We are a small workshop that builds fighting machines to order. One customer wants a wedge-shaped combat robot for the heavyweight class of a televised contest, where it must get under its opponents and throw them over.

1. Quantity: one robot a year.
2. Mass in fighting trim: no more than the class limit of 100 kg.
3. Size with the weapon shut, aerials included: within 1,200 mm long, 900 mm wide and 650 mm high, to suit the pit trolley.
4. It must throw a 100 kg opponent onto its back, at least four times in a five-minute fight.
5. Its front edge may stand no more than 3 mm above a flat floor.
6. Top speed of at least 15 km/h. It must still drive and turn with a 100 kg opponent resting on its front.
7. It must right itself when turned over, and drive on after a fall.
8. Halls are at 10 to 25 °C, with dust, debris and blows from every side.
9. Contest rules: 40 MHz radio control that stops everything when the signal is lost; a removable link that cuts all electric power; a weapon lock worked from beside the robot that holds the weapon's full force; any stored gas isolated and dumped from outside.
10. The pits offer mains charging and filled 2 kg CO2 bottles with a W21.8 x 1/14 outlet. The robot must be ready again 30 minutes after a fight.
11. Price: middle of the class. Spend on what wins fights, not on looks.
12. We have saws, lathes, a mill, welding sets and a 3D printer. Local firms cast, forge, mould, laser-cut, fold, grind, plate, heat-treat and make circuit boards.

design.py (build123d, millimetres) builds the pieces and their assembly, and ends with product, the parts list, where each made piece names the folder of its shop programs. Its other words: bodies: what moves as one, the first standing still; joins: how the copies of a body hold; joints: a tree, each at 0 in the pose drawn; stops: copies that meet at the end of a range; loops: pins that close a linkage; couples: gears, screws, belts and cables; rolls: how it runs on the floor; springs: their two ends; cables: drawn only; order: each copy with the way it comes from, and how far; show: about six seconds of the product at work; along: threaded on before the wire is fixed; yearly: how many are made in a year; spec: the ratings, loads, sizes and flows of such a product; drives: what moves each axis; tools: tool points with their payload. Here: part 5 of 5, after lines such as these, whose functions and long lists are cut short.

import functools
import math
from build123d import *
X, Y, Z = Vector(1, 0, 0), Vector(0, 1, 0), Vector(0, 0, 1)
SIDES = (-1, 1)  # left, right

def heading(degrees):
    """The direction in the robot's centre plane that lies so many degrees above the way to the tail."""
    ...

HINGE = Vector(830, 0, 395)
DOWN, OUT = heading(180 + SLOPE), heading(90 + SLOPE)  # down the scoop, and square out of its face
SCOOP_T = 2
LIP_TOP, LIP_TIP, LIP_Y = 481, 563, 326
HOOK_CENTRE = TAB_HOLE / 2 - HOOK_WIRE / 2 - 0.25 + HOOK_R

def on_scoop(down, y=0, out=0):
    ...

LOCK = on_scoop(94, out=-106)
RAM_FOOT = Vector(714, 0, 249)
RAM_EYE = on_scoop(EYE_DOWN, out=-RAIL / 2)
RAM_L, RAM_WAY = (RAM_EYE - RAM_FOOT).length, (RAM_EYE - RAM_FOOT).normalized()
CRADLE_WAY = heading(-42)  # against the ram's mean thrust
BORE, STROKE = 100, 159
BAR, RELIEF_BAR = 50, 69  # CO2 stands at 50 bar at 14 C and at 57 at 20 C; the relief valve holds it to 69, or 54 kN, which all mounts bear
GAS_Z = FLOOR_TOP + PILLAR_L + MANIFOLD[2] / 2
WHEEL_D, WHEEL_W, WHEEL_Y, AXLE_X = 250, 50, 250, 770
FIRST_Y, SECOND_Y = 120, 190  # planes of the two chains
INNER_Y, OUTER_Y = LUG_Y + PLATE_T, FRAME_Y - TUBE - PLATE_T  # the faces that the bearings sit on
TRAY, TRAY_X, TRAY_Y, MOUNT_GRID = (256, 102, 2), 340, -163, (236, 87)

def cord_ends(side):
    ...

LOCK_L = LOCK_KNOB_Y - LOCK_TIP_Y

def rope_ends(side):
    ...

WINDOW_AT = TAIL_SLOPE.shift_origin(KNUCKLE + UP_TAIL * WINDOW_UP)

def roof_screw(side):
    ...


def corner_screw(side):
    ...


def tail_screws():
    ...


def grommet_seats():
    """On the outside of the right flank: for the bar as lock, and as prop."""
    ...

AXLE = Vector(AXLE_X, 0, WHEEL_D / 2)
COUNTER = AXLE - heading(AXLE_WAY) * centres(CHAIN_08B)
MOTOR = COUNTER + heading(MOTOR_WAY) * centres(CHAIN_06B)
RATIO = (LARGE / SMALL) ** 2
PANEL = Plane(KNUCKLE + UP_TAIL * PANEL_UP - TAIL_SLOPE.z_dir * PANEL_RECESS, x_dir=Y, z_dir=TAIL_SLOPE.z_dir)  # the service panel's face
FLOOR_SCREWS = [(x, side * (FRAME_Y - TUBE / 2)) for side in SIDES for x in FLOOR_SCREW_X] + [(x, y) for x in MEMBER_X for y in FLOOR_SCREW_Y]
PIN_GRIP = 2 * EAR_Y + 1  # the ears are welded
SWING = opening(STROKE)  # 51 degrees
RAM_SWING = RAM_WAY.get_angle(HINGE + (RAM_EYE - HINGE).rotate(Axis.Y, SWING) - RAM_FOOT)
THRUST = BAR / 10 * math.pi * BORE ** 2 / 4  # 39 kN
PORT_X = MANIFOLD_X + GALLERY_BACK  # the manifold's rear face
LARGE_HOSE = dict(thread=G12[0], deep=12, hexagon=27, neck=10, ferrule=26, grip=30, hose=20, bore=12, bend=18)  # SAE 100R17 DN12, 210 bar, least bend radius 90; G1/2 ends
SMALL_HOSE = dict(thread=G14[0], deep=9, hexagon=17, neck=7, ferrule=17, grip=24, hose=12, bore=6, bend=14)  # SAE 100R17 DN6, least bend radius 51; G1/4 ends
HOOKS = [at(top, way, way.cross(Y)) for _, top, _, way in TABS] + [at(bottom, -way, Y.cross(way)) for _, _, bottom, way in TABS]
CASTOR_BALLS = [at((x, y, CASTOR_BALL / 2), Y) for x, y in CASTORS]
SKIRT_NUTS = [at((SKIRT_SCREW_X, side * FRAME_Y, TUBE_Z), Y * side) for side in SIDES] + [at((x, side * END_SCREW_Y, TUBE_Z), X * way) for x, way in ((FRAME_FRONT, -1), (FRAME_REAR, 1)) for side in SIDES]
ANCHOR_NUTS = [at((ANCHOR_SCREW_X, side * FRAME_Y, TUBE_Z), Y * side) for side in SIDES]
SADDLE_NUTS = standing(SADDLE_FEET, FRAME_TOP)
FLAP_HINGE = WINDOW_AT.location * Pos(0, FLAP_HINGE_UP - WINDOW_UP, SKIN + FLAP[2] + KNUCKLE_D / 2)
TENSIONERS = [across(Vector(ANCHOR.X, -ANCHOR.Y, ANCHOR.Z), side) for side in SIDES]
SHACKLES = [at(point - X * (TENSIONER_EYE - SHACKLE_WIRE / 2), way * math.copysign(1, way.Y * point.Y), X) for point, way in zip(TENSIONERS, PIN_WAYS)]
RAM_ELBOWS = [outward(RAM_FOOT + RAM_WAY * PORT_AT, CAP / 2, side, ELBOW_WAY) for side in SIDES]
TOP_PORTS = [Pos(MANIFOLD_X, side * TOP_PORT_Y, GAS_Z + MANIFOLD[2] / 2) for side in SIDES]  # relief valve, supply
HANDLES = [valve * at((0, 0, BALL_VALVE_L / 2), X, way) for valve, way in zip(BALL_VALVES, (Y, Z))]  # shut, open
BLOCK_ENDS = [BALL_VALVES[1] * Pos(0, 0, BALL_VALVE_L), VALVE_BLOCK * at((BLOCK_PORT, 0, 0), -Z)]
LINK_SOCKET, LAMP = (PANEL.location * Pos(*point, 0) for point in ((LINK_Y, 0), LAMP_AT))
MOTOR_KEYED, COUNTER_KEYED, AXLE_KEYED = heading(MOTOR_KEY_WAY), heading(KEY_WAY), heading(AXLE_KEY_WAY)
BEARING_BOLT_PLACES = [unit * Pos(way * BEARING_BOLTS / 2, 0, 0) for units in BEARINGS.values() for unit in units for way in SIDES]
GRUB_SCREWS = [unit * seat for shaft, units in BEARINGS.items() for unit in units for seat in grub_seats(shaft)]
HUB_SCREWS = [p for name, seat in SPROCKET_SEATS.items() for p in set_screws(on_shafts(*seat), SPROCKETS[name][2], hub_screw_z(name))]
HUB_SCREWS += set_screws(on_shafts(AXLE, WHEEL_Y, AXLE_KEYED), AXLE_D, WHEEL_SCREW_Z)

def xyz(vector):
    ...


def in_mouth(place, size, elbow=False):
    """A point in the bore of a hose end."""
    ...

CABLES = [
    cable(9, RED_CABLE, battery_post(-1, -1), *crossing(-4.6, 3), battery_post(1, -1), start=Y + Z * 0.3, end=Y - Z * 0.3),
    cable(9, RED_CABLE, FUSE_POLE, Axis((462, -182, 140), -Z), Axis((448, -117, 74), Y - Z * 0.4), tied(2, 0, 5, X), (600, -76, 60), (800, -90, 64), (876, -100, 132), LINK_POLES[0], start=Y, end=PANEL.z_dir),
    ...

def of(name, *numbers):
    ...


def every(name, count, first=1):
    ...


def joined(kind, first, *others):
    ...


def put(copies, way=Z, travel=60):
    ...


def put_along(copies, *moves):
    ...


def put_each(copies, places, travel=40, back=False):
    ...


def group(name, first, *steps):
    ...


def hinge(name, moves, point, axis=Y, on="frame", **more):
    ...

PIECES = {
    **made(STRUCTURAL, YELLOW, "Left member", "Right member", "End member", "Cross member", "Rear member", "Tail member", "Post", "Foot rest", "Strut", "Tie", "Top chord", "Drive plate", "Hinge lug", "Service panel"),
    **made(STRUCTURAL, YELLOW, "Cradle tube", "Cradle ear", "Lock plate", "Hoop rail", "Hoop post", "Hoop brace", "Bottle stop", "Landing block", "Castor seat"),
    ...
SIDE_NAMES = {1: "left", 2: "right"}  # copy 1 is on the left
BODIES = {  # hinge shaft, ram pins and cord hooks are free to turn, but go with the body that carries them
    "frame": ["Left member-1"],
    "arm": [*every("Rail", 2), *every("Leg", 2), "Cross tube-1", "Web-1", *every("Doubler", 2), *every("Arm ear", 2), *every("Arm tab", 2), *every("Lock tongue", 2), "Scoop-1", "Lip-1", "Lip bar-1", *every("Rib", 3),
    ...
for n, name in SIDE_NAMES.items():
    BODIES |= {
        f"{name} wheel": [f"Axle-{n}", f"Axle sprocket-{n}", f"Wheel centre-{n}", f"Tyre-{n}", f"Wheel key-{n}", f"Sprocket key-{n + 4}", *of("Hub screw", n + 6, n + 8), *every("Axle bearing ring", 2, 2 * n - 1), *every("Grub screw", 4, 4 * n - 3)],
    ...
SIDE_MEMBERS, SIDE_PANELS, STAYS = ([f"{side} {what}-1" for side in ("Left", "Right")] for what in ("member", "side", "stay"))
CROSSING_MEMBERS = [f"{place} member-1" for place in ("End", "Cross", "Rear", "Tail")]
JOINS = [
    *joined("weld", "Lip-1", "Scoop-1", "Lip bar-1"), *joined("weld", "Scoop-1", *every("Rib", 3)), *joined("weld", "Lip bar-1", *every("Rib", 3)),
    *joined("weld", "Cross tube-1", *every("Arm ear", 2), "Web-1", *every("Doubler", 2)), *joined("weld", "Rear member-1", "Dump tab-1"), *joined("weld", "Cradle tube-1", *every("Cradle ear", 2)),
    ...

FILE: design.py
for n in SIDE_NAMES:
    JOINS += [
        *joined("weld", SIDE_MEMBERS[n - 1], *CROSSING_MEMBERS, f"Bearing plate-{n}"),
        *joined("weld", f"Castor seat-{n}", "End member-1", f"Tie-{n}", f"Strut-{n}"), *joined("weld", f"Tie-{n}", "Cross member-1"),
        *joined("glue", f"Castor seat-{n}", f"Castor housing-{n}"),  # anaerobic retaining compound keeps it from dropping out; its rim takes the load
        *joined("weld", f"Post-{n}", "Cross member-1", f"Strut-{n}", f"Foot rest-{n}", f"Roof bar-{n}", f"Rope pin-{n}", f"Top chord-{n}", f"Lock plate-{n}"), *joined("weld", f"Strut-{n}", f"Lock plate-{n}"), *joined("weld", f"Foot rest-{n}", f"Roof bar-{n}"),
        *joined("weld", f"Drive plate-{n}", *CROSSING_MEMBERS[1:3], f"Post-{n}", f"Rope pin-{n}", f"Top chord-{n}", f"Hinge lug-{n}", "Cradle tube-1", f"Frame tab-{n}"),
        *joined("weld", f"Hinge lug-{n}", "Cradle tube-1", f"Top chord-{n}", f"Hoop brace-{n}", STAYS[n - 1]),
        *joined("weld", f"Hoop post-{n}", "Tail member-1", "Hoop rail-1"), *joined("weld", f"Hoop brace-{n}", "Hoop rail-1", "Service panel-1"),
        *joined("weld", f"Bottle stop-{n}", *CROSSING_MEMBERS[2:]), *joined("weld", f"Landing block-{n}", "Rear member-1", f"Drive plate-{n}"),
        *joined("weld", f"Rail-{n}", f"Leg-{n}", f"Foot-{n}", f"Hinge boss-{n}"),
        *joined("weld", f"Leg-{n}", "Scoop-1", "Lip bar-1", f"Doubler-{n}", f"Arm tab-{n}", f"Lock tongue-{n}"),
        *joined("press", f"Hinge boss-{n}", f"Hinge bush-{n}"), *joined("linked", f"Rope pin-{n}", f"Rope eye-{n}"),
        *joined("press", STAYS[n - 1], f"Stay nut-{n}"), *joined("press", f"Battery strap-{n}", *every("Strap nut", 2, 2 * n - 1)), *joined("press", f"Battery stop-{n}", *every("Strap nut", 2, 2 * n + 3)),
        *joined("glue", f"Battery strap-{n}", f"Battery pad-{n}"), *joined("glue", "Floor-1", f"Battery mat-{n}"), *joined("glue", f"Saddle-{n}", f"Saddle lining-{n}"), *joined("glue", f"Bottle stop-{n}", f"Stop pad-{n}"),
    ]

PIN_OUT, LOCK_OUT = 26, LOCK_L + 4
CHAIN_OFF = {f"{name} shackle pin": PIN_OUT for name in SIDE_NAMES.values()}
JOINTS = [
    hinge("flipper", "arm", HINGE, range=[0, round(SWING, 2)]),
    hinge("ram foot", "barrel", RAM_FOOT, range=[0, round(RAM_SWING, 2)]),
    {"name": "ram", "type": "slide", "on": "barrel", "moves": "rod", "at": xyz(RAM_EYE), "axis": xyz(RAM_WAY), "range": [0, STROKE]},
    hinge("flap", "flap", FLAP_HINGE.position, -Y, range=[0, 120], holds_by=["Fixed leaf-1", "Moving leaf-1"]),
    hinge("dump valve", "dump handle", HANDLES[0].position, PANEL.z_dir, range=[-90, 0], holds_by=["Ball valve-1", "Valve handle-1"]),
    hinge("isolating valve", "isolating handle", HANDLES[1].position, PANEL.z_dir, range=[0, 90], holds_by=["Ball valve-2", "Valve handle-2"]),
    {"name": "link", "type": "slide", "on": "frame", "moves": "link", "at": xyz(LINK_SOCKET.position), "axis": xyz(PANEL.z_dir), "range": [0, 20], "comes_out": True, "after": {"flap": 120}, "holds_by": ["Link socket-1", "Link-1"]},
    # The lock bar holds a shot. It stays in while gas and link are turned on, and is pulled last, from the side and behind the scoop.
    {"name": "lock bar", "type": "slide", "on": "frame", "moves": "lock bar", "at": xyz(LOCK), "axis": xyz(Y), "range": [0, LOCK_OUT], "loose": True},
    # The chain only keeps the arm from swinging while the robot is carried, and comes off before the gas is turned on.
    {"name": "pit chain", "type": "slide", "on": "frame", "moves": "pit chain", "at": xyz(TENSIONERS[0]), "axis": xyz(-X), "range": [0, 250], "loose": True, "after": CHAIN_OFF},
]
for (n, name), side in zip(SIDE_NAMES.items(), SIDES):
    JOINTS += [
        hinge(f"{name} wheel", f"{name} wheel", AXLE + Y * side * WHEEL_Y, -Y),
        hinge(f"{name} countershaft", f"{name} countershaft", COUNTER + Y * side * SECOND_Y, -Y),
        hinge(f"{name} motor", f"{name} rotor", MOTOR + Y * side * INNER_Y, -Y),
        {"name": f"{name} castor", "type": "ball", "on": "frame", "moves": f"{name} castor", "at": xyz(CASTOR_BALLS[n - 1].position), "axis": xyz(Z), "slack": True},
        {"name": f"{name} shackle pin", "type": "slide", "on": "frame", "moves": f"{name} shackle pin", "at": xyz(SHACKLES[n - 1].position), "axis": xyz(Plane(SHACKLES[n - 1]).z_dir), "range": [0, PIN_OUT], "loose": True},
    ]


def shaft_steps(unit, n, side, grub):
    """The two bearing units go on from the ends of a shaft, and are locked on it."""
    units = [put(of(f"{unit} ring", 2 * n - 1 + k) + of(f"{unit} housing", 2 * n - 1 + k), Y * side * way, 70) for k, way in enumerate((-1, 1))]
    return units + put_each(every("Grub screw", 4, grub), GRUB_SCREWS[grub - 1:], 8)


def hub_screw(number):
    return put(f"Hub screw-{number}", Plane(HUB_SCREWS[number - 1]).z_dir, 16)


def bolt_steps(screw, n, before=0):
    steps = []
    for k in range(4 * n - 3, 4 * n + 1):
        way = Plane(BEARING_BOLT_PLACES[before + k - 1]).z_dir
        steps += [put(f"Drive washer-{before + k}", -way, 10), put(f"{screw}-{k}", -way, 32), put(f"Bearing nut-{before + k}", way, 14)]
    return steps


def drive_steps(n, side):
    out, wheel, counter = Y * side, f"{SIDE_NAMES[n]} axle", f"{SIDE_NAMES[n]} countershaft"
    return [
        group(wheel, f"Axle-{n}", put([f"Sprocket key-{n + 4}", f"Wheel key-{n}"], AXLE_KEYED, 20), put(f"Axle sprocket-{n}", -out, 90), hub_screw(n + 6),
              put([f"Wheel centre-{n}", f"Tyre-{n}"], out, 130), hub_screw(n + 8), *shaft_steps("Axle bearing", n, side, 4 * n - 3)),
        put_along("@" + wheel, -X * 20, -Z * 270), *bolt_steps("Axle bearing screw", n),
        group(counter, f"Countershaft-{n}", put(f"Sprocket key-{n + 2}", COUNTER_KEYED, 20), put(f"Countershaft pinion-{n}", out, 150), hub_screw(n + 4), *shaft_steps("Bearing", n, side, 4 * n + 5)),
        put("@" + counter, -Z, 130), *bolt_steps("Bearing screw", n, before=8),
        {"put": [f"Second chain-{n}"], "in_place": "wound"},  # both chains are laid on open and closed with a connecting link
        put(f"Sprocket key-{n}", COUNTER_KEYED, 20), put(f"Countershaft sprocket-{n}", -out, 40), hub_screw(n + 2),
        put([f"Motor-{n}", f"Motor shaft-{n}"], out, 220), put(every("Drive washer", 2, 2 * n + 15), -out, 10), put(every("Motor screw, thread lock", 2, 2 * n - 1), -out, 30),
        put(f"Motor key-{n}", MOTOR_KEYED, 15), put(f"Motor sprocket-{n}", -out, 40), put_along(f"Hub screw-{n}", Plane(HUB_SCREWS[n - 1]).z_dir * 12, -out * 100),
        {"put": [f"First chain-{n}"], "in_place": "wound"},
    ]


def lined_clamp(n):
    return [f"Vessel clamp-{n}", f"Clamp lining-{n}"]


def hook_on(n):
    """A hook is turned in through its tab."""
    hook = Plane(HOOKS[n - 1])
    return {**put(f"Cord hook-{n}", hook.z_dir, 50), "turn": {"at": xyz(hook.origin + hook.z_dir * HOOK_CENTRE), "axis": xyz(hook.y_dir), "angle": 138}}


def sided(name, travel, first=1, inward=False):
    """A left and a right copy, each from its own side."""
    return [put(f"{name}-{first + k}", Y * (-side if inward else side), travel) for k, side in enumerate(SIDES)]


ORDER = [
    # the frame is welded in a jig
    {"put": ["Left member-1"]}, put(CROSSING_MEMBERS, Y, 30), put("Right member-1", Y, 30), put(every("Castor seat", 2), -Z, 35), put(every("Tie", 2), -Z, 20),
    put(every("Bearing plate", 2), Z, 40), put(every("Post", 2), Z, 30), put(every("Strut", 2), Z, 30), *sided("Foot rest", 30), put(every("Roof bar", 2), Z, 30), *sided("Lock plate", 20, inward=True),
    *[group(f"{name} stay", STAYS[n - 1], put(f"Stay nut-{n}", -Plane(roof_screw(side)).z_dir, 12)) for (n, name), side in zip(SIDE_NAMES.items(), SIDES)],
    group("tower", "Cradle tube-1", put(every("Cradle ear", 2), -CRADLE_WAY, 30), *sided("Hinge lug", 30), *sided("Drive plate", 30), *sided("Frame tab", 20, inward=True),
          put(every("Rope pin", 2), -X, 40), put("@left stay", Z, 30), put("@right stay", Z, 30)),
    put("@tower", Z, 320), *sided("Top chord", 40), put(every("Bottle stop", 2) + every("Hoop post", 2), Z, 30), put("Hoop rail-1", Z, 30), *sided("Hoop brace", 30), put("Service panel-1", Z, 80),
    put(every("Landing block", 2), -Z, 20), put("Dump tab-1", -X, 20), hook_on(3), hook_on(4),
    put(every("Rivet nut", len(FLOOR_SCREWS)), -Z, 20), *put_each(every("Rivet nut", 18, len(FLOOR_SCREWS) + 1), SKIRT_NUTS + ANCHOR_NUTS + tail_screws() + SADDLE_NUTS, 20),
    *[put([f"Castor housing-{n}", f"Castor ball-{n}"], -Z, 30) for n in SIDE_NAMES],
    put(every("Saddle", 2), Z, 30), put(every("Saddle lining", 2), Z, 30), put(every("Saddle screw", 4), Z, 25), *sided("Stop pad", 20, inward=True),
    # running gear, from below
    *drive_steps(1, -1), *drive_steps(2, 1),
    # the service panel
    group("hand valves", "Valve block-1", put("Gauge-1", PANEL.z_dir, 20), put(["Ball valve-1", "Valve handle-1"], -Y, 20), put(["Ball valve-2", "Valve handle-2"], Y, 20), put("Supply elbow-2", -Y, 20), put("Supply hose end-1", Y, 20)),
    put("@hand valves", PANEL.z_dir, 40), put(every("Block screw", 2) + ["Supply hose end-2"], -PANEL.z_dir, 60), put("Supply hose end-3", Z, 20),
    put(["Link socket-1", "Link-1"], PANEL.z_dir, 50), put("Power lamp-1", PANEL.z_dir, 50), put(every("Socket screw", 2), PANEL.z_dir, 20), put(every("Socket nut", 2) + ["Lamp nut-1"], -PANEL.z_dir, 60),
    # the floor is fitted out on the bench and raised into the frame
    *[group(f"{name} strap", f"Battery strap-{n}", put(every("Strap nut", 2, 2 * n - 1), Z, 12), put(f"Battery pad-{n}", -Z, 180)) for n, name in SIDE_NAMES.items()],
    *[group(f"{name} stop", f"Battery stop-{n}", put(every("Strap nut", 2, 2 * n + 3), Z, 12)) for n, name in SIDE_NAMES.items()],
    group("floor", "Floor-1", put(every("Battery mat", 2) + every("Rubber mount", 4), Z, 30), put("@left stop", Z, 30), put("@right stop", Z, 30), put(every("Battery", 2), Z, 40),
          put("@left strap", Z, 200), put("@right strap", Z, 200), put(every("Strap screw", 8) + every("Mount screw", 4), -Z, 20)),
    put("@floor", -Z, 200), put(every("Floor screw", len(FLOOR_SCREWS)), -Z, 25), put("Fuse-1", Z, 20), put(every("Terminal screw", 4), Z, 15),
    # the tray goes down between the struts and slides under the left one
    group("electronics", "Tray-1", put(every("Controller nut", 4), -Z, 12), put(every("Speed controller", 2) + every("Receiver", 2) + every("Board pillar", 4), Z, 20), put(every("Controller screw", 4), Z, 50),
          put(every("Board screw", 4), -Z, 14), put("Weapon board-1", Z, 20), put(every("Guard pillar", 4), Z, 20)),
    put_along("@electronics", -Y * TRAY_Y, Z * 350), put(every("Tray screw", 4), Z, 50), put_along("Board guard-1", -Y * TRAY_Y, Z * 300), put(every("Board screw", 4, 5), Z, 15), put("Lead fuse-1", Z, 30),
    # gas
    group("valves", "Manifold-1", *sided("Gallery plug", 20), put(["Relief valve-1", "Supply elbow-1"], Z, 20), put(["Nipple-1", "Second nipple-1"], X, 20), put(every("Firing valve", 2), X, 20), put("Tee-1", X, 20),
          put("Vent valve-1", Z, 20), put(every("Ram hose end", 2), X, 20), put("Buffer-1", X, 30), put(lined_clamp(1), X, 400), put(lined_clamp(2), X, 80), put(every("Manifold pillar", 2), -Z, 20)),
    put_along("@valves", -X * 100, Z * 30, -X * 260, Z * 350), put(every("Pillar screw", 2) + every("Clamp screw", 2), -Z, 20),
    {"put": every("Cable tie", 4), "in_place": "tied"},
    # the ram is built and tested on the bench
    group("piston", "Piston-1", put("Piston seal-1", -RAM_WAY, 30), put("Guide ring-1", RAM_WAY, 30), put("Piston rod-1", RAM_WAY, 30), put(["Stop ring-1", "Piston magnet-1"], RAM_WAY, 260)),
    group("gland", "Front cap-1", put("Rod bush-1", -RAM_WAY, 30), put("Wiper-1", RAM_WAY, 15)),
    group("eye", "Rod eye-1", put("Eye bearing-2", Y, 45)),
    group("ram", "Rear cap-1", put("Eye bearing-1", Y, 45), put("O-ring-1", RAM_WAY, 20), *sided("Ram hose elbow", 20), put("Barrel-1", RAM_WAY, 30), put(every("Tie rod", 4), RAM_WAY, 40), put("Cylinder switch-1", RAM_WAY, 240),
          put("@piston", RAM_WAY, 260), put("@gland", RAM_WAY, 90), put(every("Tie rod washer", 4), RAM_WAY, 25), put(every("Tie rod nut", 4), RAM_WAY, 25), put("@eye", RAM_WAY, 30)),
    put_along("@ram", RAM_WAY * 50, Z * 200), put_along("Ram pin-1", -Y * (PIN_GRIP + 5.5), heading(65) * 220), put("Circlip-1", Y, 12),
    # the shell is welded, painted and lowered over the lugs
    group("flap", "Flap-1", put(["Moving leaf-1", "Fixed leaf-1"], WINDOW_AT.z_dir, 20), put(of("Leaf screw", 3, 4), WINDOW_AT.z_dir, 20), put(of("Leaf nut", 3, 4), -WINDOW_AT.z_dir, 14)),
    group("shell", "Roof-1", put("Nose-1", -X, 30), put("Left side-1", -Y, 30), put("Right side-1", Y, 30), put("Tail-1", X, 30), put(every("Clinch nut", 6), -OUT, 12), put(every("Grommet", 2), Plane(grommet_seats()[0]).z_dir, 10),
          put("Aerial block-1", Z, 20), put(every("Aerial screw", 2), Z, 25), put(every("Aerial nut", 2), -Z, 16),
          put("Hinge packer-1", WINDOW_AT.z_dir, 20), put("@flap", WINDOW_AT.z_dir, 30), put(every("Leaf screw", 2), WINDOW_AT.z_dir, 20), put(every("Leaf nut", 2), -WINDOW_AT.z_dir, 14)),
    put("@shell", Z, 450), *put_each(every("Skirt screw", 6), SKIRT_NUTS, 25), *put_each(every("Roof screw", 2), map(roof_screw, SIDES), 15), *put_each(every("Corner screw", 2), map(corner_screw, SIDES), 15),
    put("Left anchor-1", -Y, 20), put("Right anchor-1", Y, 20), *sided("Anchor screw", 30),
    put("Nose cover-1", OUT, 20), put(every("Cover screw", 6), OUT, 15),  # later it is reached with the arm propped on the lock bar
    # the bottle goes in as it does before each fight; the straps' end plates are already under the saddle screws
    put_along("Bottle-1", Z * 28, X * 200), {"put": every("Bottle strap", 2), "in_place": "tied"}, put_along("Bottle union-1", Z * 14, X * 150), put("Tail cover-1", X, 20), put(every("Tail screw", 6), X, 25),
    # the arm is welded, painted, bushed and pinned
    group("beam", "Cross tube-1", put(every("Arm ear", 2), -DOWN, 30), put("Web-1", -OUT, 20), *sided("Doubler", 20)),  # the ears are reamed before the legs stand in the way
    group("arm", "Scoop-1", put(every("Leg", 2) + every("Rib", 3), -OUT, 60), put("Lip-1", OUT, 20), put("Lip bar-1", -OUT, 40), put("@beam", -DOWN, 160), put(every("Lock tongue", 2), -OUT, 20),
          *sided("Arm tab", 20, inward=True), put(every("Rail", 2), X, 30), put(every("Foot", 2), -Z, 20), *sided("Hinge boss", 60),
          *sided("Hinge bush", 60, inward=True), put(every("Foot nut", 2), -Z, 10), put(every("Foot pad", 2), -Z, 30), hook_on(1), hook_on(2)),
    put("@arm", Z - X, 300), put("Hinge shaft-1", -Y, 430), *sided("Hinge washer", 25), put(every("R-clip", 2), X, 60),
    put_along("Ram pin-2", -Y * (PIN_GRIP + 5.5), OUT * 80), put("Circlip-2", Y, 12),
    {"put": every("Return cord", 2), "in_place": "threaded"},  # each is crimped into its hooks first, and then hooked on
    {"put": every("Rope loop", 2) + every("Check rope", 2) + every("Rope eye", 2), "in_place": "tied"}, *sided("Rope washer", 15, inward=True), *sided("Rope screw", 20, inward=True),
    group("lock", "Lock bar-1", put("Lock knob-1", Y, 20)), put("@lock", Y, LOCK_OUT),
    put(["Front aerial-1", "Rear aerial-1"], Z, 20),
    put(every("Tensioner", 2), -X, 25), put(every("Tensioner nut", 2), X, 20),
    put(every("Shackle", 2), -X, 25), *put_each(every("Shackle pin", 2), SHACKLES, PIN_OUT), {"put": ["Pit chain-1"], "in_place": "threaded"},
]

OPPONENT, LIFT_POINT = 981, on_scoop(LIP_TOP + 40, out=SCOOP_T)  # newtons: another heavyweight lies on the lip
THROW = 5500  # newtons on the lip at the height of a throw, which tips a 100 kg opponent over
MOTOR_TORQUE, MOTOR_RPM, CHAIN_YIELD = 2.17, 3300, 0.97  # 750 W; the controllers allow three times that current
product = {
    "name": "Heavyweight combat robot",
    "yearly": 1,
    "pieces": PIECES,
    "bodies": BODIES,
    "joins": JOINS,
    "joints": JOINTS,
    # the check ropes stop a shot at 44 degrees; only a ram that is held on stretches them as far as the stop ring
    "stops": [{"joint": "flipper", "at": 0, "between": ["Foot pad-1", "Roof-1"]}, {"joint": "ram", "at": STROKE, "between": ["Stop ring-1", "Front cap-1"]}, {"joint": "flap", "at": 0, "between": ["Flap-1", "Tail-1"]}] + [
        {"joint": f"{name} valve", "at": end, "between": [f"Valve handle-{n}", f"Ball valve-{n}"]} for n, name, turn in ((1, "dump", -90), (2, "isolating", 90)) for end in (0, turn)],
    "loops": [{"between": ["rod", "arm"], "at": xyz(RAM_EYE), "axis": xyz(Y)}],
    "couples": [couple for n, name in SIDE_NAMES.items() for couple in (
        {"follows": f"{name} countershaft", "drive": f"{name} wheel", "between": [f"Countershaft pinion-{n}", f"Axle sprocket-{n}"], "belt": f"Second chain-{n}"},
        {"follows": f"{name} motor", "drive": f"{name} countershaft", "between": [f"Motor sprocket-{n}", f"Countershaft sprocket-{n}"], "belt": f"First chain-{n}"})],
    "rolls": {"along": xyz(-X), "wheels": [[f"{name} wheel", f"Tyre-{n}"] for n, name in SIDE_NAMES.items()]},  # the nose rolls on its two ball castors
    # the ram pushes one way only, with its full thrust at rest and 30 kN in a throw; weight and cords bring it back
    "drives": [{"joint": "ram", "by": ["Barrel-1", "Piston-1"], "rated": round(THRUST, -3), "peak": round(THRUST, -3), "speed": 1000}] + [
        {"joint": f"{name} wheel", "by": [f"Motor-{n}", f"Motor shaft-{n}"], "rated": round(MOTOR_TORQUE * RATIO * CHAIN_YIELD), "peak": 55, "speed": round(MOTOR_RPM * 6 / RATIO)} for n, name in SIDE_NAMES.items()],
    "tools": [{"on": "Lip-1", "at": xyz(LIFT_POINT), "payload_kg": 100}],
    "springs": [{"copy": f"{name}-{n}", "from": ["arm", xyz(top)], "to": ["frame", xyz(bottom)]} for name, ends in (("Return cord", cord_ends), ("Check rope", rope_ends)) for n, (top, bottom) in enumerate(map(ends, SIDES), 1)],
    "cables": CABLES,
    "order": ORDER,
    "show": [{"move": {"roll": 500}, "seconds": 1.2}, {"move": CHAIN_OFF, "seconds": 0.3}, {"move": {"pit chain": 250}, "seconds": 0.5}, {"move": {"lock bar": LOCK_OUT}, "seconds": 0.4}, {"move": {"ram": STROKE}, "seconds": 0.4}, {"move": {"ram": 0}, "seconds": 1.2},
             {"move": {"roll": 0}, "seconds": 0.8}, {"move": {"ram": STROKE}, "seconds": 0.4}, {"move": {"ram": 0}, "seconds": 1.2}],
    "spec": {
        "grams": 99000,
        "volts": 24,
        "watts": 1500,
        "loads": [{"in": copy, "bar": RELIEF_BAR} for copy in ("Barrel-1", "Manifold-1", "Valve block-1")] + [{"on": "Lip-1", "newtons": THROW, "way": xyz(-Z), "at": xyz(LIFT_POINT)}],
        "work": [{"drive": "ram", "by": "fluid", "out": "flipper", "travel": 50, "newtons": round(2.5 * OPPONENT * (HINGE.X - LIFT_POINT.X), -4), "rated": round(THRUST, -3)}],
        "flows": [{"of": "carbon dioxide", "bar": BAR, "in": in_mouth(BLOCK_ENDS[0], SMALL_HOSE), "out": in_mouth(BLOCK_ENDS[1], SMALL_HOSE), "open": {"isolating valve": 0}, "shut": {"isolating valve": 90}, "bore": 5},
                  {"of": "carbon dioxide", "bar": BAR, "in": in_mouth(TOP_PORTS[1], SMALL_HOSE, elbow=True), "out": xyz(Vector(PORT_X + 20, 0, GAS_Z)), "bore": 5},
                  {"of": "carbon dioxide", "bar": BAR, "in": in_mouth(RAM_ELBOWS[0], LARGE_HOSE, elbow=True), "out": in_mouth(RAM_ELBOWS[1], LARGE_HOSE, elbow=True), "bore": 11}],
    },
}
